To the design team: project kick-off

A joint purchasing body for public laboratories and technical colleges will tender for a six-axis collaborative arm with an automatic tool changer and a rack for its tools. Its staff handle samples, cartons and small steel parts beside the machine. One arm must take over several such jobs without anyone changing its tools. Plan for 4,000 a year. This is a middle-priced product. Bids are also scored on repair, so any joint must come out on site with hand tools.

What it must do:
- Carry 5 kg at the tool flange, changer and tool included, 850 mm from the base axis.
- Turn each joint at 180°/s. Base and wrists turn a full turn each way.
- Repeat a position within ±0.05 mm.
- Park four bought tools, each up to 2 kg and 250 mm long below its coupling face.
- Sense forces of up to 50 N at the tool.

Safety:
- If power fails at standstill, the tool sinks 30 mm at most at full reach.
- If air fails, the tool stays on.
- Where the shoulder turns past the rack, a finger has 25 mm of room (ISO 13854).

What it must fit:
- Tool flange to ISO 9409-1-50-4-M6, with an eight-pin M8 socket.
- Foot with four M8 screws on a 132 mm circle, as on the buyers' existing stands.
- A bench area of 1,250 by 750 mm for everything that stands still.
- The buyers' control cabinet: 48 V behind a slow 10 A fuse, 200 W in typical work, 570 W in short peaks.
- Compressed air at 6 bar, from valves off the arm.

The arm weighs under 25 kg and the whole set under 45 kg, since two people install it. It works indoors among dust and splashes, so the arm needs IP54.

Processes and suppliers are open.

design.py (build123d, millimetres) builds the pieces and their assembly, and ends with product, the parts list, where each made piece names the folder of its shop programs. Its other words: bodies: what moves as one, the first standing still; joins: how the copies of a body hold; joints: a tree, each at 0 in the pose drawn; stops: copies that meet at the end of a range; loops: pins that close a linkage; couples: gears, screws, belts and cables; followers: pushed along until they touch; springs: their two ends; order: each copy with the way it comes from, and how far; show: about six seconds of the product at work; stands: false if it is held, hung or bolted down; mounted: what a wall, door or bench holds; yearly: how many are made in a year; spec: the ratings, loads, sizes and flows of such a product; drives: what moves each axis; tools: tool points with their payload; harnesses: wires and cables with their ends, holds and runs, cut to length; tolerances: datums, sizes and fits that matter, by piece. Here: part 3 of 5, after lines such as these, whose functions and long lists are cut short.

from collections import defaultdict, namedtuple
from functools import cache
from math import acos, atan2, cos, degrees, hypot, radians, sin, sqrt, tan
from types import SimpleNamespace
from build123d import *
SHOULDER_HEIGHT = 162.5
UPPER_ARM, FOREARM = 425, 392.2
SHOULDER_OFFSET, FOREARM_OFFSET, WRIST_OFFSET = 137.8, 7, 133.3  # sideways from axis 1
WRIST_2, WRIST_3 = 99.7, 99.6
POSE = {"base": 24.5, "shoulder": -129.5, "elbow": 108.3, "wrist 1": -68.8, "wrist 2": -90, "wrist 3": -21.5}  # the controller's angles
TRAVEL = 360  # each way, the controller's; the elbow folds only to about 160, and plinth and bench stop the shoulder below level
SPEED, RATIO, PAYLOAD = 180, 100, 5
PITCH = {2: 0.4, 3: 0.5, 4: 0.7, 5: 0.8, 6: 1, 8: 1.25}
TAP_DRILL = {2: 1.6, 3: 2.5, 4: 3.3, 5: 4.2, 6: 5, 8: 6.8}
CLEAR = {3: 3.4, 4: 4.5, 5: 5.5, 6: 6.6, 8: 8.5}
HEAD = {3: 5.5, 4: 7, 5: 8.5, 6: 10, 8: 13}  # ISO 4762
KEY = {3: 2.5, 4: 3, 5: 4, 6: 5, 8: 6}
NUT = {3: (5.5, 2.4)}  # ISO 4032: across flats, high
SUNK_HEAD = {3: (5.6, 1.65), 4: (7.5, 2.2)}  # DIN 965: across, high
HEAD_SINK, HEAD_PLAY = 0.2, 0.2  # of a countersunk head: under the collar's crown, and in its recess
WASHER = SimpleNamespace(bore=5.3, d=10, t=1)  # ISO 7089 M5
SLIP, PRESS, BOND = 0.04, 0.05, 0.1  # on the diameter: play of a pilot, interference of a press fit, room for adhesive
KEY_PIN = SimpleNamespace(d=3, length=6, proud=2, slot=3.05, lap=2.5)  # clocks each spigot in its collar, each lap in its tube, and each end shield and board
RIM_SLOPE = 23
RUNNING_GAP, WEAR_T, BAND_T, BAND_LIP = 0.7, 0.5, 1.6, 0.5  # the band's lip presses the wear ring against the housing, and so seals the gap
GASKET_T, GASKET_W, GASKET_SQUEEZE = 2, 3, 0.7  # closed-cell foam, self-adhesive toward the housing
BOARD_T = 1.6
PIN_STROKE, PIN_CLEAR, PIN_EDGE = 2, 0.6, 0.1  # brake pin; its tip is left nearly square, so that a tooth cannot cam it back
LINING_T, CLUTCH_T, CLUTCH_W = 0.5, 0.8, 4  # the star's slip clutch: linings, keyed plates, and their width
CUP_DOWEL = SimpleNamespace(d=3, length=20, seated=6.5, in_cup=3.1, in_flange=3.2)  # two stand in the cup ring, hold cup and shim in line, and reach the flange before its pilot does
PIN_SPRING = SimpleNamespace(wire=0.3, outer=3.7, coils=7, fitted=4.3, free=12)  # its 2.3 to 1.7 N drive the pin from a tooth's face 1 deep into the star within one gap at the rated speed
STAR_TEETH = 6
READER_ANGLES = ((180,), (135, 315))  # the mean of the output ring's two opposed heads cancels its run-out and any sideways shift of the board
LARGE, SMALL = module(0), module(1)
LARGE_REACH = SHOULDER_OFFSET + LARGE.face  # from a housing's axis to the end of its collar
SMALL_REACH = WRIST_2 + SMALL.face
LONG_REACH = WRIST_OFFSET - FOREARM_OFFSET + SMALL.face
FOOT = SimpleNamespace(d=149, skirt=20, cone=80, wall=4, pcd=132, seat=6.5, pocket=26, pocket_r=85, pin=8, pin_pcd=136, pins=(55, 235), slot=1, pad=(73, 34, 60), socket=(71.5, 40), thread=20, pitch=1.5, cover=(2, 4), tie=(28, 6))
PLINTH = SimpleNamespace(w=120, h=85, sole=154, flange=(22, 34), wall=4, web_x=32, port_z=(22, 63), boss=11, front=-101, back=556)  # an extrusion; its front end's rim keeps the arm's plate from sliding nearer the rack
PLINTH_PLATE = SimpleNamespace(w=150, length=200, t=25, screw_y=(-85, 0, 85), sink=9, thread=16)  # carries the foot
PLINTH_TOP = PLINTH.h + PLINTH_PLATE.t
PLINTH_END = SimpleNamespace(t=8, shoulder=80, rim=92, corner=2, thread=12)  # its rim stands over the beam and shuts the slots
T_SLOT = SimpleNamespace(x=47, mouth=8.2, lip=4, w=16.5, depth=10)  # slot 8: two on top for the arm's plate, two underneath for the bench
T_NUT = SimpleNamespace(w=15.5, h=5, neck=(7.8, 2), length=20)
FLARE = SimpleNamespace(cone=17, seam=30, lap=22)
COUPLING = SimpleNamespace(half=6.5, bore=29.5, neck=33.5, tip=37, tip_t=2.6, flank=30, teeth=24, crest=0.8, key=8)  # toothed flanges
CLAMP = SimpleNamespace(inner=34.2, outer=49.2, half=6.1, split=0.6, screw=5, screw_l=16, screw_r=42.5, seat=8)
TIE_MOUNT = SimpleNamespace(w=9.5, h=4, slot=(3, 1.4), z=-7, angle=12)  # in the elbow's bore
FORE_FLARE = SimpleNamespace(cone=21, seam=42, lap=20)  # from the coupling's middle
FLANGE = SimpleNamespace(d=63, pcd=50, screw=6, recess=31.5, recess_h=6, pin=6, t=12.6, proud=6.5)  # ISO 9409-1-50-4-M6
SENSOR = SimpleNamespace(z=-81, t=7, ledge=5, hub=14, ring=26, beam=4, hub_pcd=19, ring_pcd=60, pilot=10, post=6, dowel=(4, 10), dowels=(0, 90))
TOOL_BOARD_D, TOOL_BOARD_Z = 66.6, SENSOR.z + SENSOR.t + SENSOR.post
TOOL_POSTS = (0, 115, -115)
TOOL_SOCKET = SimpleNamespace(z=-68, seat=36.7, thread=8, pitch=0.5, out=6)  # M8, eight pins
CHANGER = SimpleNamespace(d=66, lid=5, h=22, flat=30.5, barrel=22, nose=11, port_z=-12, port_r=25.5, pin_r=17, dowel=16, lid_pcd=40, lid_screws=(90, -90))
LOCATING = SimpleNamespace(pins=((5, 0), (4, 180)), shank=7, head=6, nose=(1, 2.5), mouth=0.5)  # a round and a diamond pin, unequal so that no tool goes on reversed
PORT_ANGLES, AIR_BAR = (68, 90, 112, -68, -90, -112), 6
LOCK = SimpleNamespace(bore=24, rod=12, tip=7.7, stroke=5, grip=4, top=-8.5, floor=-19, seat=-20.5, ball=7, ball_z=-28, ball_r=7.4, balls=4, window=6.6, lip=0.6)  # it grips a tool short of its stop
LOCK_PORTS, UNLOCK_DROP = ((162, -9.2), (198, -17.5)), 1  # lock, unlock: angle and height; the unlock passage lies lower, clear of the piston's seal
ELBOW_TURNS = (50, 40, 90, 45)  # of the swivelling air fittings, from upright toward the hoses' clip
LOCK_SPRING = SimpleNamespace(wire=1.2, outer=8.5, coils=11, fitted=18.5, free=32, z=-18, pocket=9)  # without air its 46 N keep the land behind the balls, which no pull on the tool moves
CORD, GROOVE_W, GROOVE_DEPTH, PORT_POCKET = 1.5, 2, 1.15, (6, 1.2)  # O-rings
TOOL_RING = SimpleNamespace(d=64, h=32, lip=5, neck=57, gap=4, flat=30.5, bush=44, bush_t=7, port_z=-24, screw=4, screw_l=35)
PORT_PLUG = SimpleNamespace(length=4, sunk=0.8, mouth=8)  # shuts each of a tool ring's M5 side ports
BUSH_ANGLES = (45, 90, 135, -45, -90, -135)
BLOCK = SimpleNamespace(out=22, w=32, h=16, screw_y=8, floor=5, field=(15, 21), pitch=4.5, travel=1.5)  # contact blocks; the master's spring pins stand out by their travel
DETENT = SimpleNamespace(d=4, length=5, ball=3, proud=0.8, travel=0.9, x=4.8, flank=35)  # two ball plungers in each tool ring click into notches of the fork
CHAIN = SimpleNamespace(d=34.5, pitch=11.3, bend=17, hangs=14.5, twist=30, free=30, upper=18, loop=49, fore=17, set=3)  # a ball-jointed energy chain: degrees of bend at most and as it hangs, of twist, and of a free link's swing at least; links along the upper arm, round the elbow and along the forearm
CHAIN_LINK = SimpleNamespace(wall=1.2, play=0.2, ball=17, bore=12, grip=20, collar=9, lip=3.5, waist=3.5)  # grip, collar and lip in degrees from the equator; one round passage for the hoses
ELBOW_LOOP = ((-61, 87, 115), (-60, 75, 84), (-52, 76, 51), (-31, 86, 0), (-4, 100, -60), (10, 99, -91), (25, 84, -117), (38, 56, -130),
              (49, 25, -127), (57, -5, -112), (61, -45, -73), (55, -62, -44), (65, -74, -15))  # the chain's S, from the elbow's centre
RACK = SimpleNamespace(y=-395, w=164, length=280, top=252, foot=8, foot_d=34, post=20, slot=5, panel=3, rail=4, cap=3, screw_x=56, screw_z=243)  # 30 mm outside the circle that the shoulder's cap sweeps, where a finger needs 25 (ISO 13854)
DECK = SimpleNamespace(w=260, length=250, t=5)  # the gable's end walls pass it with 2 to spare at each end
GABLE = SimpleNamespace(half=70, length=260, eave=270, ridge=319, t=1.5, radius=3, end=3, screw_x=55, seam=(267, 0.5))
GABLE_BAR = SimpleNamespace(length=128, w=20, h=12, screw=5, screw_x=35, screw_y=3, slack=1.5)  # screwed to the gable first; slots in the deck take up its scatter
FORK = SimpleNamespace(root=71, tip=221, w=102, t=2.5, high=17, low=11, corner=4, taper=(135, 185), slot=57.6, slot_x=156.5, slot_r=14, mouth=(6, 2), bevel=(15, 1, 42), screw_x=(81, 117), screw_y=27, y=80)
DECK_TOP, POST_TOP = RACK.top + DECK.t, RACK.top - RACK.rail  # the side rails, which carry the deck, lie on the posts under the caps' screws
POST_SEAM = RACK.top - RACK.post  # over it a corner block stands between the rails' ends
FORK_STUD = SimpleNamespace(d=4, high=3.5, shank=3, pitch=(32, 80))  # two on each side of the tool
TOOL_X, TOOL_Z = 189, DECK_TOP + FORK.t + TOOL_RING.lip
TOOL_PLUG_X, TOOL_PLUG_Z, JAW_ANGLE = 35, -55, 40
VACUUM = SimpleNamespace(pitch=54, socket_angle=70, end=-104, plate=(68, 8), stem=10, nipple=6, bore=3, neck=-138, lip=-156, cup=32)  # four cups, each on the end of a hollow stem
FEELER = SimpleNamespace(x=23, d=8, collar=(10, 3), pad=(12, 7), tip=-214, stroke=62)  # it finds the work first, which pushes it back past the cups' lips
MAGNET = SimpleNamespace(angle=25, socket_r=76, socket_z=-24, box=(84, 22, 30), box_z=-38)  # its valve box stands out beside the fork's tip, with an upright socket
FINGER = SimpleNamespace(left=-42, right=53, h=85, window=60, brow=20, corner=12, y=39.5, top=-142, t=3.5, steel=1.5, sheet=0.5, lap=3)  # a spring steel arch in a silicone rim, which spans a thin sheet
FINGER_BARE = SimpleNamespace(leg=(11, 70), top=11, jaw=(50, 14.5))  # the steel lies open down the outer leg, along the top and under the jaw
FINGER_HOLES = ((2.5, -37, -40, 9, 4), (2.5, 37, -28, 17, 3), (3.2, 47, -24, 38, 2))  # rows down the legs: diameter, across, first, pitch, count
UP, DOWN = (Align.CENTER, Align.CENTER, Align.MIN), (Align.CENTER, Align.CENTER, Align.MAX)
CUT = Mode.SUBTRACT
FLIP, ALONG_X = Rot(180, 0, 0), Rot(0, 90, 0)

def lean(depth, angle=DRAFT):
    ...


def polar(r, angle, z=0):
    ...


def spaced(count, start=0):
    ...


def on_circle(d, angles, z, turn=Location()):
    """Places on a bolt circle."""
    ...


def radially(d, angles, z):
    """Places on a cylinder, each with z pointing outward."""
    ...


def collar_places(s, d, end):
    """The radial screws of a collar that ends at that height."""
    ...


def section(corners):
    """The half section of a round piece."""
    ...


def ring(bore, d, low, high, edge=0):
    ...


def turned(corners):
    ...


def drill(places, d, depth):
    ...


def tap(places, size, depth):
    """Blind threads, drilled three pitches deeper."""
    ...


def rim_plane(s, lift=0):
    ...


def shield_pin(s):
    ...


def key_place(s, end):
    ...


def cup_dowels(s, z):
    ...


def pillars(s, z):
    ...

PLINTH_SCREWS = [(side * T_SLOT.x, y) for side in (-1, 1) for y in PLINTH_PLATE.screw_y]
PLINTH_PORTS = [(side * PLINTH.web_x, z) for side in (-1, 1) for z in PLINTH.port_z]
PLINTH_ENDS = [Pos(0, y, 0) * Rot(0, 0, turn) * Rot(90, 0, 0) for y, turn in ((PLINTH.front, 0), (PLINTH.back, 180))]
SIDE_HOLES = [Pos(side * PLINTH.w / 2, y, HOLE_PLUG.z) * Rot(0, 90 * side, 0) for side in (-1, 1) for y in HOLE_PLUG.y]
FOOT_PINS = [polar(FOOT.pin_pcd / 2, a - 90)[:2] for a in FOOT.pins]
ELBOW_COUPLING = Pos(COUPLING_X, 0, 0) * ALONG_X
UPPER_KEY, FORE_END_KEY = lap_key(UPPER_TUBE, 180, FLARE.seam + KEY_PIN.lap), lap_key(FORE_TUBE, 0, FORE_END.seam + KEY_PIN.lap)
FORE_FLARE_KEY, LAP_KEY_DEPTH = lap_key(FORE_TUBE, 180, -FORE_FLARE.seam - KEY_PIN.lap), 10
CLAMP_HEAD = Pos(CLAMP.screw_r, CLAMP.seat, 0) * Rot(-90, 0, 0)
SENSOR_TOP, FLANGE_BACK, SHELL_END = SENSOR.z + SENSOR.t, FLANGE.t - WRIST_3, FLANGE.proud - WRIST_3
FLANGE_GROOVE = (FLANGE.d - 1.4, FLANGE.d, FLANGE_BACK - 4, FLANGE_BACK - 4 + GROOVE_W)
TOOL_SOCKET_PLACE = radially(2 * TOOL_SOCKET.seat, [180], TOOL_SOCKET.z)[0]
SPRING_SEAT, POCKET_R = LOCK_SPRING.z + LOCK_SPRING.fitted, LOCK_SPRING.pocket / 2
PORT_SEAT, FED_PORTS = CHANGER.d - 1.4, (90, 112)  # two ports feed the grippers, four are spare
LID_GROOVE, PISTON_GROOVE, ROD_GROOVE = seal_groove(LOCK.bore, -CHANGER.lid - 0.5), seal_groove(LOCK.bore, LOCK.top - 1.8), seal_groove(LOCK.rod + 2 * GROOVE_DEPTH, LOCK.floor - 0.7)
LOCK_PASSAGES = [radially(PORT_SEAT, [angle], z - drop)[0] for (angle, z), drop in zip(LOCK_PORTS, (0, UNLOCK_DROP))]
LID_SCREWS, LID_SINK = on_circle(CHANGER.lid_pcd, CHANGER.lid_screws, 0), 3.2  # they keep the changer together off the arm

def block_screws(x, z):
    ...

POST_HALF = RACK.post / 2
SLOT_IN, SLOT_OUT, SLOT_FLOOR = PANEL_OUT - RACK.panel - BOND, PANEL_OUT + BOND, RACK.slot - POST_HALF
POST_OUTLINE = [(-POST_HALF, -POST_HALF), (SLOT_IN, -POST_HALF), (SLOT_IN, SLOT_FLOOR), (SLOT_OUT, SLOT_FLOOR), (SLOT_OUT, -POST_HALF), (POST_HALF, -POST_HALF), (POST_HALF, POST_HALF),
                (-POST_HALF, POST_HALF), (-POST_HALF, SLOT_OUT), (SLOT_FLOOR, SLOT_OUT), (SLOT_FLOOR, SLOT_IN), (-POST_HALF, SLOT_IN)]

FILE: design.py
POST_ROUND, POST_THREAD, POST_ENDS = 13, 14, [Pos(0, 0, POST_SEAM), Pos(0, 0, RACK.foot) * FLIP]
FORK_SCREWS = [(x, side * FORK.screw_y) for x in FORK.screw_x for side in (-1, 1)]
FORK_STUDS = [Pos(TOOL_X, 0) * place for place in GridLocations(*FORK_STUD.pitch, 2, 2)]
DECK_SCREWS = [(sx * x, sy * FORK.y + y) for sx in (-1, 1) for sy in (-1, 1) for x, y in FORK_SCREWS]
WALL_Y, BAR_Z = GABLE.length / 2 - GABLE.end, DECK_TOP + GABLE_BAR.h / 2
BAR_Y = WALL_Y - GABLE_BAR.w / 2
BAR_SCREWS = [(sx * GABLE_BAR.screw_x, sy * (BAR_Y - GABLE_BAR.screw_y)) for sx in (-1, 1) for sy in (-1, 1)]
BAR_THREADS = [(side * GABLE_BAR.screw_x, GABLE_BAR.screw_y, GABLE_BAR.h / 2) for side in (-1, 1)]
WALL_THREADS = [Pos(side * GABLE.screw_x, -GABLE_BAR.w / 2, 0) * Rot(90, 0, 0) for side in (-1, 1)]
ROOF_PITCH = degrees(atan2(GABLE.ridge - GABLE.eave, GABLE.half))


def plate(outline, t):
    with BuildPart() as piece:
        extrude(outline, t)
    return piece.part


def post_profile(z):
    with BuildSketch(Plane.XY.offset(z)) as profile:
        Polygon(*POST_OUTLINE, align=None)
        fillet(profile.vertices().sort_by_distance((POST_HALF, POST_HALF))[0], POST_ROUND)
        Circle(TAP_DRILL[5] / 2, mode=CUT)
    return profile.sketch


def make_rack_post():
    with BuildPart() as post:
        extrude(post_profile(RACK.foot), POST_SEAM - RACK.foot)
        drill(POST_ENDS, 5, POST_THREAD)
    return post.part


def make_corner_block():
    with BuildPart() as block:
        extrude(post_profile(POST_SEAM), POST_TOP - POST_SEAM)
        drill([(0, 0, POST_TOP)], CLEAR[5], POST_TOP - POST_SEAM)
    return block.part


def panel_screws(span):
    return [side * (span / 2 - RACK.w / 2 + RACK.screw_x) for side in (-1, 1)]


def panel_outline(span, hole):
    with BuildSketch() as outline:
        with Locations((0, RACK.foot)):
            Rectangle(span + 2 * SLOT_FLOOR - 0.6, RACK.top - RACK.rail - 0.5 - RACK.foot, align=(Align.CENTER, Align.MIN))
        with Locations((0, POST_SEAM - 1)), GridLocations(span, 0, 2, 1):  # its upper corners stay out of the corner blocks
            Rectangle(RACK.post + 2, RACK.post, align=(Align.CENTER, Align.MIN), mode=CUT)
        for x in panel_screws(span) if hole else ():
            with Locations((x, RACK.screw_z)):
                Circle(hole / 2, mode=CUT)
    return outline.sketch


def make_end_panel():
    return plate(panel_outline(RACK.w, 3), RACK.panel)


def make_side_panel():
    return plate(panel_outline(RACK.length, 3), RACK.panel)


RAIL_THREADS = [(y, RACK.w / 2 + POST_HALF - x) for x, y in DECK_SCREWS if x == FORK.screw_x[0]]


def rail(span, threads):
    """An angle along x, with its corner on the axis and its legs along +y and +z."""
    with BuildPart() as angle:
        Box(span - RACK.post, RACK.post, RACK.rail, align=(Align.CENTER, Align.MIN, Align.MIN))
        Box(span - RACK.post, RACK.rail, RACK.post, align=(Align.CENTER, Align.MIN, Align.MIN))
        drill([Pos(x, 0, RACK.top - RACK.screw_z) * Rot(90, 0, 0) for x in panel_screws(span)], CLEAR[3], RACK.rail)
        for at in threads:
            drill([Pos(*at) * FLIP], 5, RACK.rail)
    return angle.part


def make_end_rail():
    return rail(RACK.w, [])


RAIL_BOLTS = [(side * RACK.length / 2, POST_HALF, RACK.rail) for side in (-1, 1)]


def make_side_rail():
    """Its level leg runs on over both posts"""
    with BuildPart() as angle:
        add(rail(RACK.length, RAIL_THREADS))
        with Locations(*RAIL_BOLTS):
            Box(RACK.post, RACK.post, RACK.rail, align=DOWN)
        drill(RAIL_BOLTS, CLEAR[5], RACK.rail)
    return angle.part


def make_post_cap():
    with BuildSketch() as outline:
        RectangleRounded(RACK.post, RACK.post, 1)
        Circle(CLEAR[5] / 2, mode=CUT)
    return plate(outline.sketch, RACK.cap)


DECK_THREADS = [at for at in DECK_SCREWS if abs(at[0]) == FORK.screw_x[1]]

def deck_outline():
    with BuildSketch() as outline:
        RectangleRounded(DECK.w, DECK.length, 3)
        with Locations(*[at for at in DECK_SCREWS if at not in DECK_THREADS]):
            Circle(CLEAR[5] / 2, mode=CUT)
        with Locations(*BAR_SCREWS):
            SlotCenterToCenter(2 * GABLE_BAR.slack, CLEAR[GABLE_BAR.screw], rotation=90, mode=CUT)
    return outline.sketch


def make_deck():
    with BuildPart() as deck:
        extrude(deck_outline(), DECK.t)
        drill([(*at, DECK.t) for at in DECK_THREADS], 5, DECK.t)
    return deck.part


def make_gable_bar():
    with BuildPart() as bar:
        Box(GABLE_BAR.length, GABLE_BAR.w, GABLE_BAR.h)
        drill(BAR_THREADS, GABLE_BAR.screw, GABLE_BAR.h)
        tap(WALL_THREADS, 3, 7)
    return bar.part


def gable_outline(inset, low):
    half = GABLE.half - inset
    ridge = GABLE.ridge - inset / cos(radians(ROOF_PITCH))
    eave = ridge - lean(half, ROOF_PITCH)
    with BuildSketch() as outline:
        Polygon((-half, low), (half, low), (half, eave), (0, ridge), (-half, eave), align=None)
        fillet(outline.vertices().filter_by(lambda v: v.Y > low + 1), GABLE.radius + GABLE.t - inset)
    return outline.sketch


def make_gable_cover():
    with BuildPart() as cover:
        with BuildSketch(Plane.XZ):
            add(gable_outline(0, DECK_TOP + 0.3))
            add(gable_outline(GABLE.t, DECK_TOP), mode=CUT)
        extrude(amount=GABLE.length / 2, both=True)
    return cover.part


def gable_wall(keep):
    """The end wall above or below its seam."""
    height, gap = GABLE.seam
    with BuildSketch() as outline:
        add(gable_outline(GABLE.t + 0.05, RACK.top + 0.5))
        with Locations(*[(side * GABLE.screw_x, BAR_Z) for side in (-1, 1)]):
            Circle(CLEAR[3] / 2, mode=CUT)
        split(bisect_by=Plane.ZX.offset(height if keep == Keep.TOP else height - gap), keep=keep)
    return plate(outline.sketch, GABLE.end)


def make_gable_end():
    return gable_wall(Keep.TOP)


def make_gable_strip():
    return gable_wall(Keep.BOTTOM)


def fork_cutouts():
    with BuildSketch() as cutouts:
        with Locations((FORK.slot_x, 0)):
            RectangleRounded(FORK.tip, FORK.slot, FORK.slot_r, align=(Align.MIN, Align.CENTER))
        half, (long, wide) = FORK.slot / 2, FORK.mouth
        Polygon((FORK.tip - long, -half), (FORK.tip, -half - wide), (FORK.tip, half + wide), (FORK.tip - long, half), align=None)
        notch = TOOL_RING.neck / 2 + DETENT.proud + DETENT.ball / 2 * (1 / cos(radians(DETENT.flank)) - 1)
        x, reach = TOOL_X + DETENT.x, lean(notch - half, 90 - DETENT.flank)
        Polygon((x - reach, -half), (x, -notch), (x + reach, -half), (x + reach, half), (x, notch), (x - reach, half), align=None)
        with Locations(*FORK_SCREWS):
            Circle(CLEAR[5] / 2)
        with Locations(*FORK_STUDS):
            Circle(FORK_STUD.shank / 2)
    return cutouts.sketch


def make_fork():
    with BuildPart() as fork:
        with BuildSketch(Plane.YZ.offset(FORK.root)):
            RectangleRounded(FORK.w, 4 * FORK.high, 2 * FORK.t, align=(Align.CENTER, Align.MIN))
            with Locations((0, FORK.t)):
                RectangleRounded(FORK.w - 2 * FORK.t, 3 * FORK.high, FORK.t, align=(Align.CENTER, Align.MIN), mode=CUT)
        extrude(amount=FORK.tip - FORK.root)
        with BuildSketch(Plane.XZ) as side:
            Polygon((FORK.root, 0), (FORK.tip, 0), (FORK.tip, FORK.low), (FORK.taper[1], FORK.low), (FORK.taper[0], FORK.high), (FORK.root, FORK.high), align=None)
            fillet(side.vertices().sort_by_distance((FORK.tip, FORK.low))[0], FORK.corner)
        extrude(amount=FORK.w, both=True, mode=Mode.INTERSECT)
        extrude(fork_cutouts(), FORK.t, mode=CUT)
        slope, land, half = FORK.bevel
        with BuildSketch(Plane.XZ):  # a ramp on the tips lifts a tool that comes in low
            Polygon((FORK.tip, land), (FORK.tip, FORK.t), (FORK.tip - lean(FORK.t - land, 90 - slope), FORK.t), align=None)
        extrude(amount=half, both=True, mode=CUT)
    return fork.part


# ================================================================ tools, bought: z runs from the top of the tool ring
def tool_body(d, end, sockets=(0,)):
    """The round body that every tool has under its ring, with its seams and the socket for its cable."""
    top = -TOOL_RING.h
    revolve(section(ring(0, d, end, top, 0.8)), Axis.Z)
    for z in (top - 8, top - 16):
        revolve(section(ring(d - 1, d + 1, z - 0.6, z)), Axis.Z, mode=CUT)
    for place in radially(0, sockets, TOOL_PLUG_Z):
        with Locations(place):
            Cylinder(4, TOOL_PLUG_X + 3.5, align=UP)
    drill(on_circle(2 * CHANGER.pin_r, BUSH_ANGLES, top), TOOL_RING.screw, 10)
    drill(on_circle(2 * CHANGER.port_r, FED_PORTS, top), 3, 6)


def make_round_gripper_body():
    with BuildPart() as body:
        tool_body(68, -82)
        with BuildSketch(Plane.YZ.rotated((0, 0, 85)).offset(31)):  # window of the position switches
            with Locations((0, -66)):
                RectangleRounded(20, 24, 3)
        extrude(amount=4, mode=CUT)
        with Locations(*on_circle(62, [85], -61), *on_circle(62, [85], -71)):
            Box(4, 16, 4, mode=CUT)
    return body.part


def make_round_gripper_cover():
    with BuildPart() as cover:
        revolve(section([(0, -134), (35, -134, 2), (37, -122), (36, -82, 1), (0, -82)]), Axis.Z)
        for angle in spaced(3, JAW_ANGLE):  # a lobe over each jaw's guide
            with BuildSketch(Plane.XZ.rotated((0, 0, angle))):
                Polygon((20, -133), (41, -133), (43, -122), (34, -92), (20, -92), align=None)
            extrude(amount=11, both=True)
        drill(radially(74, spaced(3, JAW_ANGLE + 90), -104), 5, 3)
        with Locations(*on_circle(74, spaced(3, JAW_ANGLE + 35) + spaced(3, JAW_ANGLE + 65), -110)):  # slits beside its catches
            Box(4, 1.2, 22, mode=CUT)
        with Locations(*on_circle(14, spaced(3, JAW_ANGLE), -134)):
            Box(40, 14.1, 5, align=(Align.MIN, Align.CENTER, Align.MIN), mode=CUT)
    return cover.part


def make_round_gripper_jaw():
    with BuildPart() as jaw:
        with BuildSketch(Plane.XZ) as side:
            Polygon((11, -168), (25, -168), (34, -146), (34, -129.05), (11, -129.05), align=None)
            fillet(side.vertices().filter_by(lambda v: v.Y < -140), 5)
        extrude(amount=7, both=True)
    return jaw.part


def make_flat_gripper_body():
    with BuildPart() as body:
        tool_body(66, -90)
        drill(radially(66, [0], -77), 12, 1.5)  # sunk cap of the speed controller
    return body.part


def make_flat_gripper_cover():
    with BuildPart() as cover:
        with BuildSketch(Plane.YZ):
            Polygon((-64, -132), (64, -132), (64, -108), (32, -90), (-32, -90), (-64, -108), align=None)
        extrude(amount=30, both=True)
        fillet(cover.edges(), 2.5)
        with BuildSketch(Plane.YZ):  # the seam between its halves
            Rectangle(140, 270)
            Polygon((-63.3, -135), (63.3, -135), (63.3, -108.4), (31, -90), (-31, -90), (-63.3, -108.4), align=None, mode=CUT)
        extrude(amount=0.3, both=True, mode=CUT)
        with Locations((0, 0, -114)), GridLocations(60, 104, 2, 2):  # slots over its catches
            Box(3, 4, 13, mode=CUT)
    return cover.part


FINGER_SCREWS = [(side * 14, -8) for side in (-1, 1)]
JAW_THREADS = [Pos(FINGER.y, y, FINGER.top + z) * Rot(0, -90, 0) for y, z in FINGER_SCREWS]


def make_flat_gripper_rail():
    with BuildPart() as guide:
        with Locations((0, 0, -132)):
            Box(32, 124, 6, align=DOWN)
    return guide.part


def make_flat_gripper_jaw():
    with BuildPart() as jaw:
        with Locations((FINGER.y + 5, 0, -134)):
            Box(10, 48, 22, align=DOWN)
            Box(10, 32.1, 4.05, align=DOWN, mode=CUT)
        drill(JAW_THREADS, 4, 9)
    return jaw.part


CUP_PLACES = list(GridLocations(VACUUM.pitch, VACUUM.pitch, 2, 2))
MAGNET_SOCKET = Pos(polar(MAGNET.socket_r, MAGNET.angle, MAGNET.socket_z))


def make_vacuum_gripper_body():
    with BuildPart() as body:
        tool_body(64, VACUUM.end, [VACUUM.socket_angle])
        drill([Pos(FEELER.x, 0, VACUUM.end) * FLIP], FEELER.collar[0] + 0.1, FEELER.collar[1] + FEELER.stroke)
    return body.part


def make_vacuum_gripper_plate():
    """A gallery joins its four hollow stems to the ejector in the body"""
    g, (side, t) = VACUUM, VACUUM.plate
    with BuildPart() as manifold:
        with BuildSketch(Plane.XY.offset(g.end)):
            RectangleRounded(side, side, (side - g.pitch) / 2)
        extrude(amount=-t)
        with Locations(*CUP_PLACES):
            add(turned([(0, g.end), (g.stem / 2, g.end), (g.stem / 2, g.neck), (g.nipple / 2, g.neck), (g.nipple / 2, g.neck - 5), (0, g.neck - 5)]))
        with BuildSketch(Plane.XY.offset(g.end - t / 2)):
            for turn in (45, -45):
                SlotCenterToCenter(hypot(g.pitch, g.pitch), g.bore + 1, rotation=turn)
        extrude(amount=g.bore / 2, both=True, mode=CUT)
        drill([place * Pos(0, 0, g.end - t / 2) for place in CUP_PLACES], g.bore, g.end - g.lip)
        drill([(0, 0, g.end)], g.bore, t / 2)
        drill([(FEELER.x, 0, g.end)], FEELER.d + 0.1, t)
    return manifold.part


def make_vacuum_gripper_cup():
    """A bell, open downward."""
    g, r = VACUUM, VACUUM.cup / 2
    with BuildPart() as cup:
        with BuildSketch(Plane.XZ):
            with BuildLine():
                Polyline((g.nipple / 2, g.neck - 7), (g.nipple / 2, g.neck), (7, g.neck), (7, g.neck - 4))
                RadiusArc((7, g.neck - 4), (r - 1, g.lip + 4), 14)
                Polyline((r - 1, g.lip + 4), (r, g.lip + 3), (r, g.lip), (r - 1.5, g.lip))
                RadiusArc((r - 1.5, g.lip), (g.nipple / 2, g.neck - 7), -14)
            make_face()
        revolve(axis=Axis.Z)
    return cup.part


def make_vacuum_gripper_feeler():
    g, r, top = FEELER, FEELER.d / 2, VACUUM.end + FEELER.collar[1]
    pad = g.tip + g.pad[1]
    return turned([(0, top), (g.collar[0] / 2, top), (g.collar[0] / 2, VACUUM.end), (r, VACUUM.end), (r, pad + 8, 1), (r - 1.5, pad + 8), (r - 1.5, pad), (g.pad[0] / 2, pad, 1), (g.pad[0] / 2, g.tip, 1), (0, g.tip)])


def make_magnet_gripper_body():
    with BuildPart() as body:
        tool_body(64, -85, ())
    return body.part


def make_magnet_gripper_valve():
    reach, wide, high = MAGNET.box
    with BuildPart() as valve:
        with BuildSketch(Plane.XY.offset(MAGNET.box_z).rotated((0, 0, MAGNET.angle))):
            RectangleRounded(reach, wide, 4, align=(Align.MIN, Align.CENTER))
            Circle(32, mode=CUT)
        extrude(amount=-high)
        with BuildSketch(Plane(MAGNET_SOCKET).offset(-2)):
            RegularPolygon(5.5, 6, major_radius=False)
        extrude(amount=MAGNET.box_z - MAGNET.socket_z)
        with Locations(MAGNET_SOCKET):
            Cylinder(4, 7)
    return valve.part


def make_magnet_gripper_head():
    with BuildPart() as head:
        with BuildSketch(Plane.XY.offset(-85)):
            RectangleRounded(62, 48, 6)
        extrude(amount=-68)
    return head.part


def finger_arch(inset, lap):
    """It hangs from its top edge; inset comes off its outside, and lap off its window."""
    g = FINGER
    with BuildSketch() as outline:
        with Locations((g.left + inset, -inset)):
            Rectangle(g.right - g.left - 2 * inset, g.h - 2 * inset, align=(Align.MIN, Align.MAX))
        with Locations((0, lap - g.brow)):
            RectangleRounded(g.window + 2 * lap, 2 * g.h, g.corner + lap, align=(Align.CENTER, Align.MAX), mode=CUT)
        fillet(outline.vertices().group_by(Axis.Y)[-1], g.corner - inset)
        for side, radius in ((-1, 5), (1, 10)):
            fillet([v for v in outline.vertices().group_by(Axis.Y)[0] if side * v.X > 0], radius - lap / 2)
        for d, x, first, pitch, count in FINGER_HOLES:
            with Locations(*[(x, first - k * pitch) for k in range(count)]):
                Circle(d / 2, mode=CUT)
    return outline.sketch


def make_finger_core():
    with BuildSketch() as outline:
        add(finger_arch((FINGER.t - FINGER.steel) / 2, FINGER.lap))
        with Locations(*FINGER_SCREWS):
            Circle(CLEAR[4] / 2, mode=CUT)
    return plate(outline.sketch, FINGER.steel)


def make_finger_sheet():
    """It fills the core's window, and wraps round the work."""
    g = FINGER
    with BuildSketch() as outline:
        with Locations((0, g.lap - g.brow)):
            Rectangle(g.window + 2 * g.lap, g.h - g.brow, align=(Align.CENTER, Align.MAX))
        fillet(outline.vertices().group_by(Axis.Y)[-1], g.corner + g.lap)
    return plate(outline.sketch, g.sheet)


FINGER_CORE, FINGER_SHEET = Pos(0, 0, -FINGER.steel / 2), Pos(0, 0, -FINGER.sheet / 2)


def finger_skin():
    """The rim's outside, about the finger's middle plane."""
    g, bare = FINGER, FINGER_BARE
    with BuildPart() as skin:
        with BuildSketch():
            add(finger_arch(0, 0))
            Rectangle(*bare.jaw, align=(Align.CENTER, Align.MAX), mode=CUT)
            with Locations((g.right, 0)):
                Rectangle(*bare.leg, align=Align.MAX, mode=CUT)
                Rectangle(g.right, bare.top, align=Align.MAX, mode=CUT)
        extrude(amount=g.t / 2, both=True)
    return skin.part


def make_finger_rim():
    with BuildPart() as rim:
        add(finger_skin())
        add(FINGER_CORE * make_finger_core(), mode=CUT)
        add(FINGER_SHEET * make_finger_sheet(), mode=CUT)
    return rim.part


# ================================================================ standard parts
def hex_socket(z, across, depth):
    with BuildSketch(Plane.XY.offset(z)) as key:
        RegularPolygon(across / 2, 6, major_radius=False)
    extrude(key.sketch, -depth, mode=CUT)


def make_cap_screw(size, length):
    with BuildPart() as screw:
        revolve(section([(0, -length), (size / 2, -length, 0.12 * size), (size / 2, 0), (HEAD[size] / 2, 0), (HEAD[size] / 2, size, 0.1 * size), (0, size)]), Axis.Z)
        hex_socket(size, KEY[size], 0.55 * size)
    return screw.part


def make_button_screw(length):
    with BuildPart() as screw:
        revolve(section([(0, -length), (1.5, -length, 0.36), (1.5, 0), (2.85, 0), (2.85, 0.25), (2.6, 0.66), (1.3, 1.65), (0, 1.65)]), Axis.Z)
        hex_socket(1.65, 2, 1)
    return screw.part


def make_collar_screw(s):
    r, (across, high) = s.screw / 2, SUNK_HEAD[s.screw]
    with BuildPart() as screw:
        revolve(section([(0, -s.collar_screw_l), (r, -s.collar_screw_l, 0.3), (r, -high), (across / 2, across / 2 - r - high), (across / 2, 0), (0, 0)]), Axis.Z)
        hex_socket(0, KEY[s.screw], 0.6 * high)
    return screw.part


def make_standoff(length, stud):
    with BuildPart() as post:
        with BuildSketch():
            RegularPolygon(2.75, 6, major_radius=False)
        extrude(amount=length)
        Cylinder(1.5, stud, align=DOWN)
        drill([(0, 0, length)], 3, min(7, length - 0.8))
    return post.part


def make_nut(size):
    across, high = NUT[size]
    with BuildPart() as nut:
        with BuildSketch():
            RegularPolygon(across / 2, 6, major_radius=False)
            Circle(size / 2, mode=CUT)
        extrude(amount=high)
    return nut.part


def make_washer():
    return turned(ring(WASHER.bore, WASHER.d, 0, WASHER.t))


def make_port_plug():
    with BuildPart() as plug:
        revolve(section([(0, -PORT_PLUG.length), (2.5, -PORT_PLUG.length, 0.6), (2.5, 0), (0, 0)]), Axis.Z)
        hex_socket(0, 2.5, 1.6)
    return plug.part


def make_fork_stud():
    shank, r = FORK_STUD.shank / 2, FORK_STUD.d / 2
    return turned([(0, -FORK.t), (shank + PRESS / 2, -FORK.t, 0.3), (shank + PRESS / 2, 0), (r, 0), (r, FORK_STUD.high, 0.8), (0, FORK_STUD.high)])


def make_dowel(d, length):
    return turned(ring(0, d, 0, length, 0.1 * d))


def make_o_ring(bore_d):
    with BuildPart() as seal:
        Torus((bore_d + CORD) / 2, CORD / 2)
    return seal.part


def make_ball(d):
    with BuildPart() as ball:
        Sphere(d / 2)
    return ball.part


def make_rack_foot():
    """A screw from under the bench goes into it"""
    return turned([(0, RACK.foot - 2), (2.5, RACK.foot - 2), (2.5, 0), (RACK.foot_d / 2, 0), (RACK.foot_d / 2, RACK.foot - 3, 0.8), (RACK.foot_d / 2 - 5, RACK.foot), (2.5, RACK.foot), (2.5, RACK.foot + 10, 0.5), (0, RACK.foot + 10)])


# ================================================================ where each copy sits
PLACES, BODIES, BOUGHT = defaultdict(list), defaultdict(list), {}
JOINS, JOINTS, LOOPS, COUPLES, DRIVES, SPRINGS, FOLLOWERS, STOPS, HARNESSES, ORDER = [], [], [], [], [], [], [], [], [], []
ABOVE, BELOW, HERE = (0, 0, 1), (0, 0, -1), Location()
LINKS = ["base", "shoulder link", "upper arm", "forearm", "wrist 1 link", "wrist 2 link", "flange link"]


def point(frame, at=(0, 0, 0)):
    return [round(v, 4) for v in (frame * Pos(*at)).position]


def heading(frame, way=ABOVE):
    return [round(v, 7) for v in (frame * Pos(*way)).position - frame.position]


def lay(piece, body, *places):
    """Enters copies of a piece, and gives their names."""
    names = [f"{piece}-{len(PLACES[piece]) + k + 1}" for k in range(len(places))]
    PLACES[piece] += places
    BODIES[body] += names
    return names


def put(steps, names, frame, way=ABOVE, travel=150):
    steps.append({"put": names, "from": heading(frame, way), "travel": travel})
    return names


def fit(steps, piece, body, place, way=ABOVE, travel=150):
    return put(steps, lay(piece, body, place), place, way, travel)[0]


def fit_group(steps, name, group, frame, way=ABOVE, travel=150):
    steps.append({"group": name, "steps": group})
    put(steps, ["@" + name], frame, way, travel)


def fit_screws(steps, size, length, body, frame, places):
    """Their coating locks and seals the thread."""
    BOUGHT[f"Screw M{size}x{length}"] = {"bought": f"ISO4762 M{size}x{length} 12.9 pre-coated", "finish": "zinc steel"}
    return put(steps, lay(f"Screw M{size}x{length}", body, *[frame * p for p in places]), frame * places[0], travel=length + 60)


def fit_standoffs(steps, length, stud, body, frame, places):
    piece = f"Standoff {length}+{stud}"
    BOUGHT[piece] = {"bought": f"male-female hexagon standoff M3 x {length} + {stud}, 5.5 across flats, steel", "material": "steel", "finish": "zinc steel", "grams": round(0.2 * length, 1),
                     "threads": threads(3, [HERE], stud, male=True) + threads(3, [Pos(0, 0, length)], min(7, length - 0.8))}
    return put(steps, lay(piece, body, *[frame * p for p in places]), frame, travel=60)


def fit_key(steps, owner, body, place, proud):
    join("press", owner, fit(steps, "Key pin", body, place * Pos(0, 0, proud - KEY_PIN.length), travel=15))


def stretch(steps, piece, body, place):
    """Rubber that is opened, stretched or bent into its place"""
    steps.append({"put": lay(piece, body, place), "in_place": "opened"})
    return steps[-1]["put"][0]


def join(how, first, *others):
    JOINS.extend([other, first, how] for other in others)


def threads(size, places, depth, male=False, pitch=None):
    return [{"male": male, "d": size, "pitch": pitch or PITCH[size], "from": point(p), "to": point(p, (0, 0, -depth))} for p in places]


def close_collar(steps, s, body, end):
    """The radial screws of a collar, and the band that hides them."""
    for place in collar_places(s, s.collar_d, 0):
        fit(steps, f"{s.name} collar screw", body, end * place * Pos(0, 0, -HEAD_SINK), travel=12)
    stretch(steps, f"{s.name} band", body, end)


def collar_end(frame, reach):
    return frame * Pos(reach, 0, 0) * ALONG_X


def plugged(s, reach):
    """From a housing to the output of the joint that is plugged into its neck."""
    return collar_end(HERE, reach) * Pos(0, 0, -s.face)


def about(angle):
    return Rot(0, 0, angle)


# Each joint has a frame for its housing and one for its output.
H1 = Pos(0, 0, PLINTH_TOP + SHOULDER_HEIGHT) * about(90 + POSE["base"])
O1 = H1 * about(180 - POSE["base"])
O2 = H1 * plugged(LARGE, LARGE_REACH)
H2 = O2 * about(POSE["shoulder"] - 90)
H3 = H2 * Pos(UPPER_ARM, 0, 0) * about(180)
O3 = H3 * about(180 + POSE["elbow"])
ELBOW_FRAME = O3 * Pos(0, 0, FOREARM_OFFSET - SHOULDER_OFFSET)
H4 = ELBOW_FRAME * Pos(FOREARM, 0, 0) * Rot(0, 180, 0)
O4 = H4 * about(90 - POSE["wrist 1"])
H5 = O4 * plugged(SMALL, LONG_REACH).inverse()
O5 = H5 * about(180 - POSE["wrist 2"])
H6 = O5 * plugged(SMALL, SMALL_REACH).inverse()
O6 = H6 * about(180 - POSE["wrist 3"])
FOOT_FRAME, MASTER = O1 * Pos(0, 0, -SHOULDER_HEIGHT), O6 * Pos(0, 0, -WRIST_3)


def build_joint(number, s, casting, case, output):
    """One joint module. On axes 1 and 2 the housing turns and the output stands."""
    name, steps, size = list(POSE)[number - 1], [], s.name
    parent, child = LINKS[number - 1], LINKS[number]
    body, driven = (child, parent) if number < 3 else (parent, child)
    rotor, clutch, pin_body = f"{name} rotor", f"{name} brake star", f"{name} brake pin"
    at = lambda z: case * Pos(0, 0, z)
    brake = lambda z: case * Pos(polar(s.pin_r, s.pin_angle, z))

    shell = fit(steps, casting, body, case)
    join("glue", shell, stretch(steps, f"{size} edging", body, case))
    join("press", shell, fit(steps, f"{size} lip seal", body, at(s.seal_z), BELOW))
    stator, coils = put(steps, lay(f"{size} stator", body, case) + lay(f"{size} windings", body, case), case)
    join("glue", shell, stator)

    group = []
    shaft = fit(group, f"{size} motor shaft", rotor, case)
    hub = fit(group, f"{size} rotor hub", rotor, case)
    magnets = fit(group, f"{size} rotor", rotor, case, BELOW)
    fit(group, f"{size} brake washer", rotor, at(s.clutch_z))
    plate = fit(group, f"{size} clutch plate", rotor, at(s.clutch_z + s.brake_wave.fitted))
    lining = fit(group, f"{size} brake lining", clutch, at(s.star_z - LINING_T))
    star = fit(group, f"{size} brake star", clutch, at(s.star_z) * about(s.pin_angle + 180 / STAR_TEETH))
    join("glue", star, lining, fit(group, f"{size} brake lining", clutch, at(s.star_top)))
    fit(group, f"{size} clutch plate", rotor, at(s.circlip_z - CLUTCH_T))
    join("snap", hub, fit(group, f"{size} circlip", rotor, at(s.circlip_z)))
    for z, way in ((s.bearing_z, BELOW), (s.rear_z, ABOVE)):  # pressed on at the bench; the outer rings slide into housing and shield, where the wave washer preloads them
        join("press", shaft, put(group, lay(f"{size} bearing outer ring", body, at(z)) + lay(f"{size} bearing inner ring", rotor, at(z)), case, way)[1])
    join("press", shaft, hub)
    join("glue", hub, magnets)
    fit_group(steps, rotor, group, case)

    group = []
    shield = fit(group, f"{size} end shield", body, case)
    for place, proud in ((shield_pin(s) * FLIP, KEY_PIN.proud), *((top, 0) for top in pillars(s, s.board_top))):
        fit_key(group, shield, body, case * place, proud)
    if s.pin_bush:
        join("press", shield, fit(group, "Brake pin bush", body, brake(s.pin_z), BELOW))
    fit(group, f"{size} preload washer", body, at(s.rear_top), BELOW)
    solenoid, plunger = put(group, lay("Solenoid", body, brake(s.solenoid_z)) + lay("Plunger", pin_body, brake(s.solenoid_z)), case)
    spring = fit(group, "Brake spring", body, brake(s.pin_z + s.pin[1]), BELOW)
    join("glue", plunger, fit(group, f"{size} brake pin", pin_body, brake(s.pin_z), BELOW))  # thread locker
    fit_group(steps, f"{name} end shield", group, case)

    fit(steps, f"{size} circular spline", body, case, BELOW)
    fit_screws(steps, s.screw, s.spline_screw_l, body, case, on_circle(s.spline_pcd, spaced(s.spline_screws, 30), s.spline_z, FLIP))
    cam = fit(steps, f"{size} wave generator", rotor, case, BELOW)
    join("press", shaft, cam)
    group = []
    guide = fit(group, f"{size} guide tube", driven, output)
    join("glue", guide, fit(group, f"{size} guide liner", driven, output))
    join("press", guide, fit(group, f"{size} V-ring", driven, output * Pos(0, 0, s.spline_z), BELOW))
    on_cup = output * Pos(0, 0, s.cup_z + s.cup_boss[1])
    nut = fit(group, f"{size} cup ring", driven, on_cup, BELOW)
    join("glue", guide, nut)
    join("press", nut, *[fit(group, "Cup dowel", driven, on_cup * place, BELOW, 30) for place in cup_dowels(s, CUP_DOWEL.seated - CUP_DOWEL.length)])
    cup = fit(group, f"{size} flexspline", driven, output, BELOW)
    fit(group, f"{size} friction shim", driven, output, BELOW)  # with it the cup's screws hold three times the peak torque
    fit_group(steps, f"{name} cup", group, case, BELOW)
    put(steps, lay(f"{size} output bearing outer ring", body, case) + lay(f"{size} output bearing inner ring", driven, output), case, BELOW)
    fit_screws(steps, s.screw, s.outer_screw_l, body, case, on_circle(s.outer_pcd, spaced(s.screws, 180 / s.screws), s.roller_z + s.screw + 0.4, FLIP))
    flange = fit(steps, f"{size} output flange", driven, output, BELOW)
    fit_screws(steps, *s.inner_screw, driven, output, on_circle(s.inner_pcd, spaced(s.cup_screws, 180 / s.cup_screws), s.web_z, FLIP))
    fit_screws(steps, s.screw, s.cup_screw_l, driven, output, on_circle(s.cup_pcd, spaced(s.cup_screws), s.web_z, FLIP))
    join("press", flange, fit(steps, f"{size} wire mouth", driven, output, BELOW, 30))
    fit(steps, f"{size} wear ring", driven, output * Pos(0, 0, s.bottom - WEAR_T), BELOW, 30)
    fit_key(steps, flange, driven, output * key_place(s, s.face), KEY_PIN.proud)

    join("glue", shaft, fit(steps, f"{size} motor encoder ring", rotor, case))  # slipped on with retaining compound, so that no press force passes the bearings
    join("press", guide, fit(steps, f"{size} output encoder ring", driven, output))
    fit_standoffs(steps, s.board_post, 10, body, case, on_circle(2 * s.post_r, s.post_angles, s.shield_z + s.shield_t))
    group = []
    card = fit(group, f"{size} drive board", body, at(s.board_z))
    for kind, angles in zip(("motor", "output"), READER_ANGLES):
        join("solder", card, *[fit(group, f"{size} {kind} encoder reader", body, case * about(angle), BELOW) for angle in angles])
    mouth = fit(group, f"{size} wire guide", body, at(s.board_top))
    join("glue", card, mouth)
    fit_group(steps, f"{name} board", group, case)
    for angle, length in zip(s.post_angles, s.cap_posts):
        fit_standoffs(steps, length, 6, body, case, on_circle(2 * s.post_r, [angle], s.board_top))
    round_lip = case * rim_plane(s).location * Pos(lean(GASKET_T - GASKET_SQUEEZE, RIM_SLOPE) / 2, 0, 0)
    join("glue", shell, *put(steps, lay(f"{size} gasket", body, round_lip), case, travel=70))

    sense = 1 if number < 4 else -1
    JOINTS.append({"name": name, "type": "hinge", "on": parent, "moves": child, "at": point(case), "axis": heading(case, (0, 0, sense)), "range": [-TRAVEL - POSE[name], TRAVEL - POSE[name]]})
    JOINTS.append({"name": rotor, "type": "hinge", "on": body, "moves": rotor, "at": point(case), "axis": heading(case, (0, 0, sense if body == parent else -sense))})
    JOINTS.append({"name": clutch, "type": "hinge", "on": rotor, "moves": clutch, "at": point(case), "axis": heading(case), "holds_by": [plate, lining]})  # it slips when the pin stops it
    JOINTS.append({"name": f"{name} brake", "type": "slide", "on": body, "moves": pin_body, "at": point(brake(s.pin_z + s.pin[1] / 2)), "axis": heading(case, BELOW), "range": [0, PIN_STROKE]})
    COUPLES.append({"follows": rotor, "drive": name, "ratio": -RATIO, "between": [cam, cup], "unit": True})
    DRIVES.append({"joint": name, "by": [stator, magnets], "rated": s.torque[0], "peak": s.torque[1], "speed": SPEED, "brake": True})
    DRIVES.append({"joint": f"{name} brake", "by": [solenoid, plunger], "rated": 3, "peak": 3.5, "speed": 200})  # held shut at 12 V, pulled in by 48 V
    SPRINGS.append({"copy": spring, "from": [pin_body, point(brake(s.pin_z + s.pin[1]))], "to": [body, point(brake(s.pin_z + s.pin[1] + PIN_SPRING.fitted))]})
    return SimpleNamespace(name=name, s=s, case=case, output=output, body=body, driven=driven, steps=steps, board=card, coils=coils, solenoid=solenoid, shield=shield, mouth=mouth)


def fit_tube_end(steps, piece, body, place, keys, way=BELOW):
    """A tube's end with its key pins, each given by its place and how far it stands out."""
    group = []
    end = fit(group, piece, body, place)
    for key, proud in keys:
        fit_key(group, end, body, place * key, proud)
    fit_group(steps, f"{end.lower()} with its pins", group, place, way)
    return end


def foot_tie(side):
    return FOOT_FRAME * Pos(FOOT.tie[0], side * FOOT.tie[1], FOOT.cover[1])


def build_plinth():
    beam = fit(ORDER, "Plinth beam", "base", HERE)
    for y in PLINTH_PLATE.screw_y[::-1]:
        put(ORDER, lay("Slot nut", "base", *[Pos(*at, PLINTH.h - T_SLOT.lip) for at in PLINTH_SCREWS if at[1] == y]), HERE, (0, -1, 0), y - PLINTH.front + T_NUT.length)
    fit(ORDER, "Plinth plate", "base", Pos(0, 0, PLINTH_TOP))
    fit_screws(ORDER, 6, 25, "base", Pos(0, 0, PLINTH_TOP - PLINTH_PLATE.sink), [Pos(*at) for at in PLINTH_SCREWS])
    for end in PLINTH_ENDS:
        rim = fit(ORDER, "Plinth end", "base", end, travel=30)
        fit_screws(ORDER, 5, 16, "base", end, [Pos(*at, PLINTH_END.t) for at in PLINTH_PORTS])
    join("glue", rim, fit(ORDER, "Buffer", "base", Pos(0, PLINTH.back, PLINTH.h), (0, -1, 0), 20))
    join("press", beam, *[fit(ORDER, "Hole plug", "base", place, travel=15) for place in SIDE_HOLES])
    join("press", "Plinth plate-1", *put(ORDER, lay("Foot dowel", "base", *[Pos(*at, PLINTH_TOP - 10) for at in FOOT_PINS]), HERE))
    group = []
    foot, cover = fit(group, "Foot", "base", FOOT_FRAME), fit(group, "Foot cover", "base", FOOT_FRAME * Pos(0, 0, FOOT.cover[0]), BELOW)
    join("glue", cover, foot, *[fit(group, "Flat tie mount", "base", foot_tie(side)) for side in (1, -1)])
    fit_group(ORDER, "foot", group, FOOT_FRAME)
    fit_screws(ORDER, 8, 20, "base", FOOT_FRAME, on_circle(FOOT.pcd, spaced(4, 45), FOOT.seat))
    fit(ORDER, "Base socket", "base", BASE_SOCKET, travel=30)


def tie_mount(side):
    return ELBOW_FRAME * ELBOW_COUPLING * about(side * TIE_MOUNT.angle) * Pos(0, 0, TIE_MOUNT.z)

def build_arm():
    """From the foot outward: each connection is a spigot in a collar, but for the clamp between elbow piece and forearm."""
    base, shoulder, elbow, wrist_1, wrist_2, wrist_3 = MODULES
    for joint in (base, shoulder):
        fit_group(ORDER, f"{joint.name} joint", joint.steps, joint.case)
        close_collar(ORDER, LARGE, joint.driven, joint.output * Pos(0, 0, LARGE.face))

    low, high, group = collar_end(H2, LARGE_REACH), collar_end(H3, LARGE_REACH), []
    pipe = fit(group, "Upper tube", "upper arm", low * Pos(0, 0, FLARE.seam))
    join("glue", pipe, *[fit_tube_end(group, "Upper flare", "upper arm", end, [(key_place(LARGE, 0), KEY_PIN.proud), (UPPER_KEY, -BOND)]) for end in (low, high)])
    fit_group(ORDER, "upper arm tube", group, low)
    close_collar(ORDER, LARGE, "upper arm", low)
    fit_group(ORDER, "elbow joint", elbow.steps, low)
    close_collar(ORDER, LARGE, "upper arm", high)

    group = []
    join("glue", fit(group, "Elbow piece", "forearm", ELBOW_FRAME), *[fit(group, "Tie mount", "forearm", tie_mount(side), travel=30) for side in (1, -1)])
    fit_group(ORDER, "elbow piece", group, ELBOW_FRAME, BELOW)
    close_collar(ORDER, LARGE, "forearm", O3 * Pos(0, 0, LARGE.face))
    coupling, far, group = ELBOW_FRAME * ELBOW_COUPLING, collar_end(H4, SMALL_REACH), []
    pipe = fit(group, "Forearm tube", "forearm", coupling * Pos(0, 0, FORE_FLARE.seam))
    join("glue", pipe, fit_tube_end(group, "Forearm flare", "forearm", coupling * FLIP, [(FORE_FLARE_KEY, -BOND)], ABOVE),
         fit_tube_end(group, "Forearm end", "forearm", far, [(key_place(SMALL, 0), KEY_PIN.proud), (FORE_END_KEY, -BOND)]))
    fit_group(ORDER, "forearm tube", group, coupling)
    for turn in (0, 180):
        join("clamp", fit(ORDER, "Half clamp", "forearm", coupling * about(turn), (0, 1, 0), 70), "Elbow piece-1", "Forearm flare-1")
    for turn in (0, 180):
        fit_screws(ORDER, CLAMP.screw, CLAMP.screw_l, "forearm", coupling * about(turn), [CLAMP_HEAD])
    stretch(ORDER, "Clamp band", "forearm", coupling * Pos(0, 0, COUPLING.half))

    fit_group(ORDER, "wrist 1 joint", wrist_1.steps, coupling)
    close_collar(ORDER, SMALL, "forearm", far)
    for before, joint in ((wrist_1, wrist_2), (wrist_2, wrist_3)):
        fit_group(ORDER, f"{joint.name} joint", joint.steps, before.case, BELOW)
        close_collar(ORDER, SMALL, before.driven, before.output * Pos(0, 0, SMALL.face))

    body, group = wrist_3.driven, []
    flange = fit(group, "Tool flange", body, O6)
    join("press", flange, *put(group, lay("Sensor dowel", body, *[O6 * p for p in on_circle(SENSOR.hub_pcd, SENSOR.dowels, SENSOR.z - SENSOR.dowel[1] / 2)]), O6))
    stretch(group, "Flange seal", body, O6 * Pos(0, 0, FLANGE_GROOVE[2] + GROOVE_W / 2))
    fit(group, "Sensor housing", body, O6)
    sensor = fit(group, "Sensor body", body, O6)
    join("glue", sensor, fit(group, "Gauge foil", body, O6 * Pos(0, 0, SENSOR_TOP)))
    fit_screws(group, 4, 14, body, O6, on_circle(SENSOR.hub_pcd, spaced(4, 45), SENSOR_TOP))
    fit_screws(group, 3, 12, body, O6, on_circle(SENSOR.ring_pcd, spaced(4, 45), SENSOR_TOP))
    fit_standoffs(group, SENSOR.post, 6, body, O6, on_circle(2 * SMALL.post_r, TOOL_POSTS, SENSOR_TOP))
    join("solder", fit(group, "Tool board", body, O6 * Pos(0, 0, TOOL_BOARD_Z)), "Gauge foil-1")
    fit_screws(group, 3, 6, body, O6, on_circle(2 * SMALL.post_r, TOOL_POSTS, TOOL_BOARD_Z + BOARD_T))
    fit(group, "Tool socket", body, O6 * TOOL_SOCKET_PLACE)
    fit_group(ORDER, "tool flange", group, O6, BELOW)
    close_collar(ORDER, SMALL, body, O6 * Pos(0, 0, SMALL.face))

    for joint in MODULES:
        s = joint.s
        fit(ORDER, f"{s.name} cap", joint.body, joint.case, travel=70)
        fit_screws(ORDER, 3, 8, joint.body, joint.case, [Pos(polar(s.post_r, angle, seat)) for angle, seat in zip(s.post_angles, s.seats)])


AIR_ELBOWS = [MASTER * radially(PORT_SEAT, [angle], z)[0] * about(180 + turn) for (angle, z), turn in zip((*LOCK_PORTS, *((a, CHANGER.port_z) for a in FED_PORTS)), ELBOW_TURNS)]
AIR_ENDS = [point(place, (0, 0, (LOCK.bore - PORT_SEAT) / 2 + 1)) for place in LOCK_PASSAGES] + [polar(CHANGER.port_r, angle, 2 - CHANGER.h) for angle in FED_PORTS]
MASTER_BLOCK = MASTER * Pos(CHANGER.flat, 0, -CHANGER.h) * FLIP
MASTER_PLUG = O6 * TOOL_SOCKET_PLACE * Pos(0, 0, TOOL_SOCKET.out - 3.5) * about(-60)


def fit_block(steps, piece, body, place, screw_z, contacts):
    put(steps, lay(piece, body, place) + lay(*contacts, place) + lay("Contact insert", body, place), place, (1, 0, 0), 40)
    fit_screws(steps, 3, 10, body, place, block_screws(BLOCK.floor, screw_z))


def build_changer():
    """Air lifts the piston to unlock; air and the spring press it down, and its wedge drives four balls under the cone of the tool's bush. Wedge, balls and seals run in lithium grease."""
    body, steps, group = "flange link", [], []
    shell = fit(steps, "Changer body", body, MASTER)
    join("glue", fit(group, "Lock barrel", body, MASTER), shell)
    stretch(group, "Rod seal", body, MASTER * Pos(0, 0, ROD_GROOVE[2] + GROOVE_W / 2))
    fit_group(steps, "lock barrel", group, MASTER)
    for k, angle in enumerate(spaced(LOCK.balls), 1):
        place, name = MASTER * on_circle(2 * LOCK.ball_r, [angle], LOCK.ball_z)[0], f"lock ball {k}"
        ball = lay("Lock ball", name, place)
        steps.append({"put": ball, "path": [heading(place, (-LOCK.ball_r, 0, 0)), heading(place, (0, 0, 40))]})
        JOINTS.append({"name": name, "type": "slide", "on": body, "moves": name, "at": point(place), "axis": heading(place, (1, 0, 0)), "range": [0, 1.8]})
        FOLLOWERS.append({"joint": name, "between": [ball[0], "Lock piston-1"], "toward": -1})
    group = []
    piston = fit(group, "Lock piston", "piston", MASTER)
    stretch(group, "Piston seal", "piston", MASTER * Pos(0, 0, PISTON_GROOVE[2] + GROOVE_W / 2))
    fit_group(steps, "lock piston", group, MASTER)
    spring = fit(steps, "Lock spring", body, MASTER * Pos(0, 0, LOCK_SPRING.z))
    join("press", shell, fit(steps, "Flange dowel", body, MASTER * Pos(-FLANGE.pcd / 2, 0, CHANGER.lid - CHANGER.dowel)))
    group = []
    fit(group, "Changer lid", body, MASTER)
    stretch(group, "Piston seal", body, MASTER * Pos(0, 0, LID_GROOVE[2] + GROOVE_W / 2))
    fit_group(steps, "changer lid", group, MASTER)
    fit_screws(steps, 3, 8, body, MASTER * Pos(0, 0, -LID_SINK), LID_SCREWS)
    for piece, (_, angle) in zip(("Round pin", "Diamond pin"), LOCATING.pins):
        join("press", shell, fit(steps, piece, body, MASTER * on_circle(2 * CHANGER.pin_r, [angle], -CHANGER.h)[0], BELOW))
    join("glue", shell, *put(steps, lay("Port seal", body, *[MASTER * p for p in on_circle(2 * CHANGER.port_r, PORT_ANGLES, PORT_POCKET[1] / 2 - CHANGER.h)]), MASTER, BELOW))
    fit_block(steps, "Master contact block", body, MASTER_BLOCK, -BLOCK.h / 2, ("Contact pins", "contact pins"))
    JOINTS.append({"name": "contact pins", "type": "slide", "on": body, "moves": "contact pins", "at": point(MASTER_BLOCK, (BLOCK.out / 2, 0, -1)), "axis": heading(MASTER), "range": [0, BLOCK.travel]})
    for place in AIR_ELBOWS:
        fit(steps, "Air elbow", body, place, travel=30)
    fit_group(ORDER, "tool changer", steps, MASTER, BELOW)
    fit_screws(ORDER, 6, 25, body, MASTER, on_circle(FLANGE.pcd, spaced(4, 45), 7 - CHANGER.h, FLIP))
    fit(ORDER, "Angle plug", body, MASTER_PLUG, travel=30)
    JOINTS.append({"name": "tool lock", "type": "slide", "on": body, "moves": "piston", "at": point(MASTER, (0, 0, LOCK.floor)), "axis": heading(MASTER, BELOW), "range": [0, LOCK.stroke]})
    DRIVES.append({"joint": "tool lock", "by": [shell, piston], "rated": 200, "peak": 270, "speed": 30})  # 6 bar under the piston, and over it
    SPRINGS.append({"copy": spring, "from": ["piston", point(MASTER, (0, 0, LOCK_SPRING.z))], "to": [body, point(MASTER, (0, 0, SPRING_SEAT))]})


def hang_chain(first, last):
    """The places of the links that hang between two others."""
    start, end, knee_limit = Vector(point(first, (0, 0, CHAIN.pitch))), last.position, CHAIN.pitch * sin(radians(CHAIN.hangs / 2))
    way = Spline(start, *[Vector(point(ELBOW_FRAME, at)) for at in ELBOW_LOOP], end, tangents=[heading(first), heading(last)], tangent_scalars=(1, 1))
    balls = [way @ (k / CHAIN.loop) for k in range(CHAIN.loop + 1)]
    for anchor in (end, start) * 30:  # from each end in turn, until the bends are eased and every link spans one pitch
        balls = [anchor, *balls[-2::-1]]
        for k in range(1, CHAIN.loop):
            knee = balls[k] - (balls[k - 1] + balls[k + 1]) / 2
            balls[k] -= knee * (1 - knee_limit / max(knee.length, knee_limit))
        for k in range(CHAIN.loop):
            balls[k + 1] = balls[k] + (balls[k + 1] - balls[k]).normalized() * CHAIN.pitch
    planes = [Plane(first)]
    for ball, after in zip(balls, balls[1:]):
        planes.append(Plane(ball, x_dir=planes[-1].y_dir.cross(after - ball), z_dir=after - ball))
    return [plane.location for plane in planes[1:]]


def swing(before, place, axis):
    """How far a link bends about that axis, from the way it hangs, until it meets the link before it."""
    behind, ahead = Vector(heading(before)), Vector(heading(place))
    along, aside = behind.dot(ahead), behind.dot(Vector(axis).cross(ahead))
    middle, half = degrees(atan2(aside, along)), degrees(acos(cos(radians(CHAIN.bend)) / hypot(along, aside)))
    return [round(middle - half, 1), round(middle + half, 1)]


def build_chain(eyes):
    """Gives each link's name and place. Along the tubes the chain is taut, and moves as one with them"""
    upper, fore = ([eyes[key][1] * Pos(0, 0, k * CHAIN.pitch - CHAIN_LINK.waist) for k in range(count + 1)] for key, count in (("eye 1", CHAIN.upper), ("eye 3", CHAIN.fore)))
    guided = fore.pop(0)  # it twists in the forearm's first eye
    last = guided * Pos(0, 0, -CHAIN.pitch)
    loop, names, body = [*hang_chain(upper[-1], last), last, guided], lay("Chain link", "upper arm", *upper), "upper arm"
    for k, (before, place) in enumerate(zip([upper[-1], *loop], loop), 1):
        ways = [(axis, swing(before, place, axis)) for axis in (heading(place, (1, 0, 0)), heading(place, (0, 1, 0)))] + [(heading(place), [-CHAIN.twist, CHAIN.twist])]
        axis, (low, high) = ways[k % CHAIN.set]
        if high - low < CHAIN.free:
            axis, (low, high) = ways[0]
        JOINTS.append({"name": f"chain {k}", "type": "hinge", "on": body, "moves": f"chain {k}", "at": point(place), "axis": axis, "range": [low, high], "limp": True})
        body = f"chain {k}"
        names += lay("Chain link", body, place)
    LOOPS.extend({"between": [body, "forearm"], "at": point(guided, (0, 0, z)), "axis": heading(guided)} for z in (0, CHAIN.pitch))  # in the eye, and on the next link's ball
    names += lay("Chain link", "forearm", *fore)
    ORDER.extend({"put": [name], "in_place": "threaded"} for name in names)  # it comes snapped together, and is led from holder to holder
    return list(zip(names, upper + loop + fore))
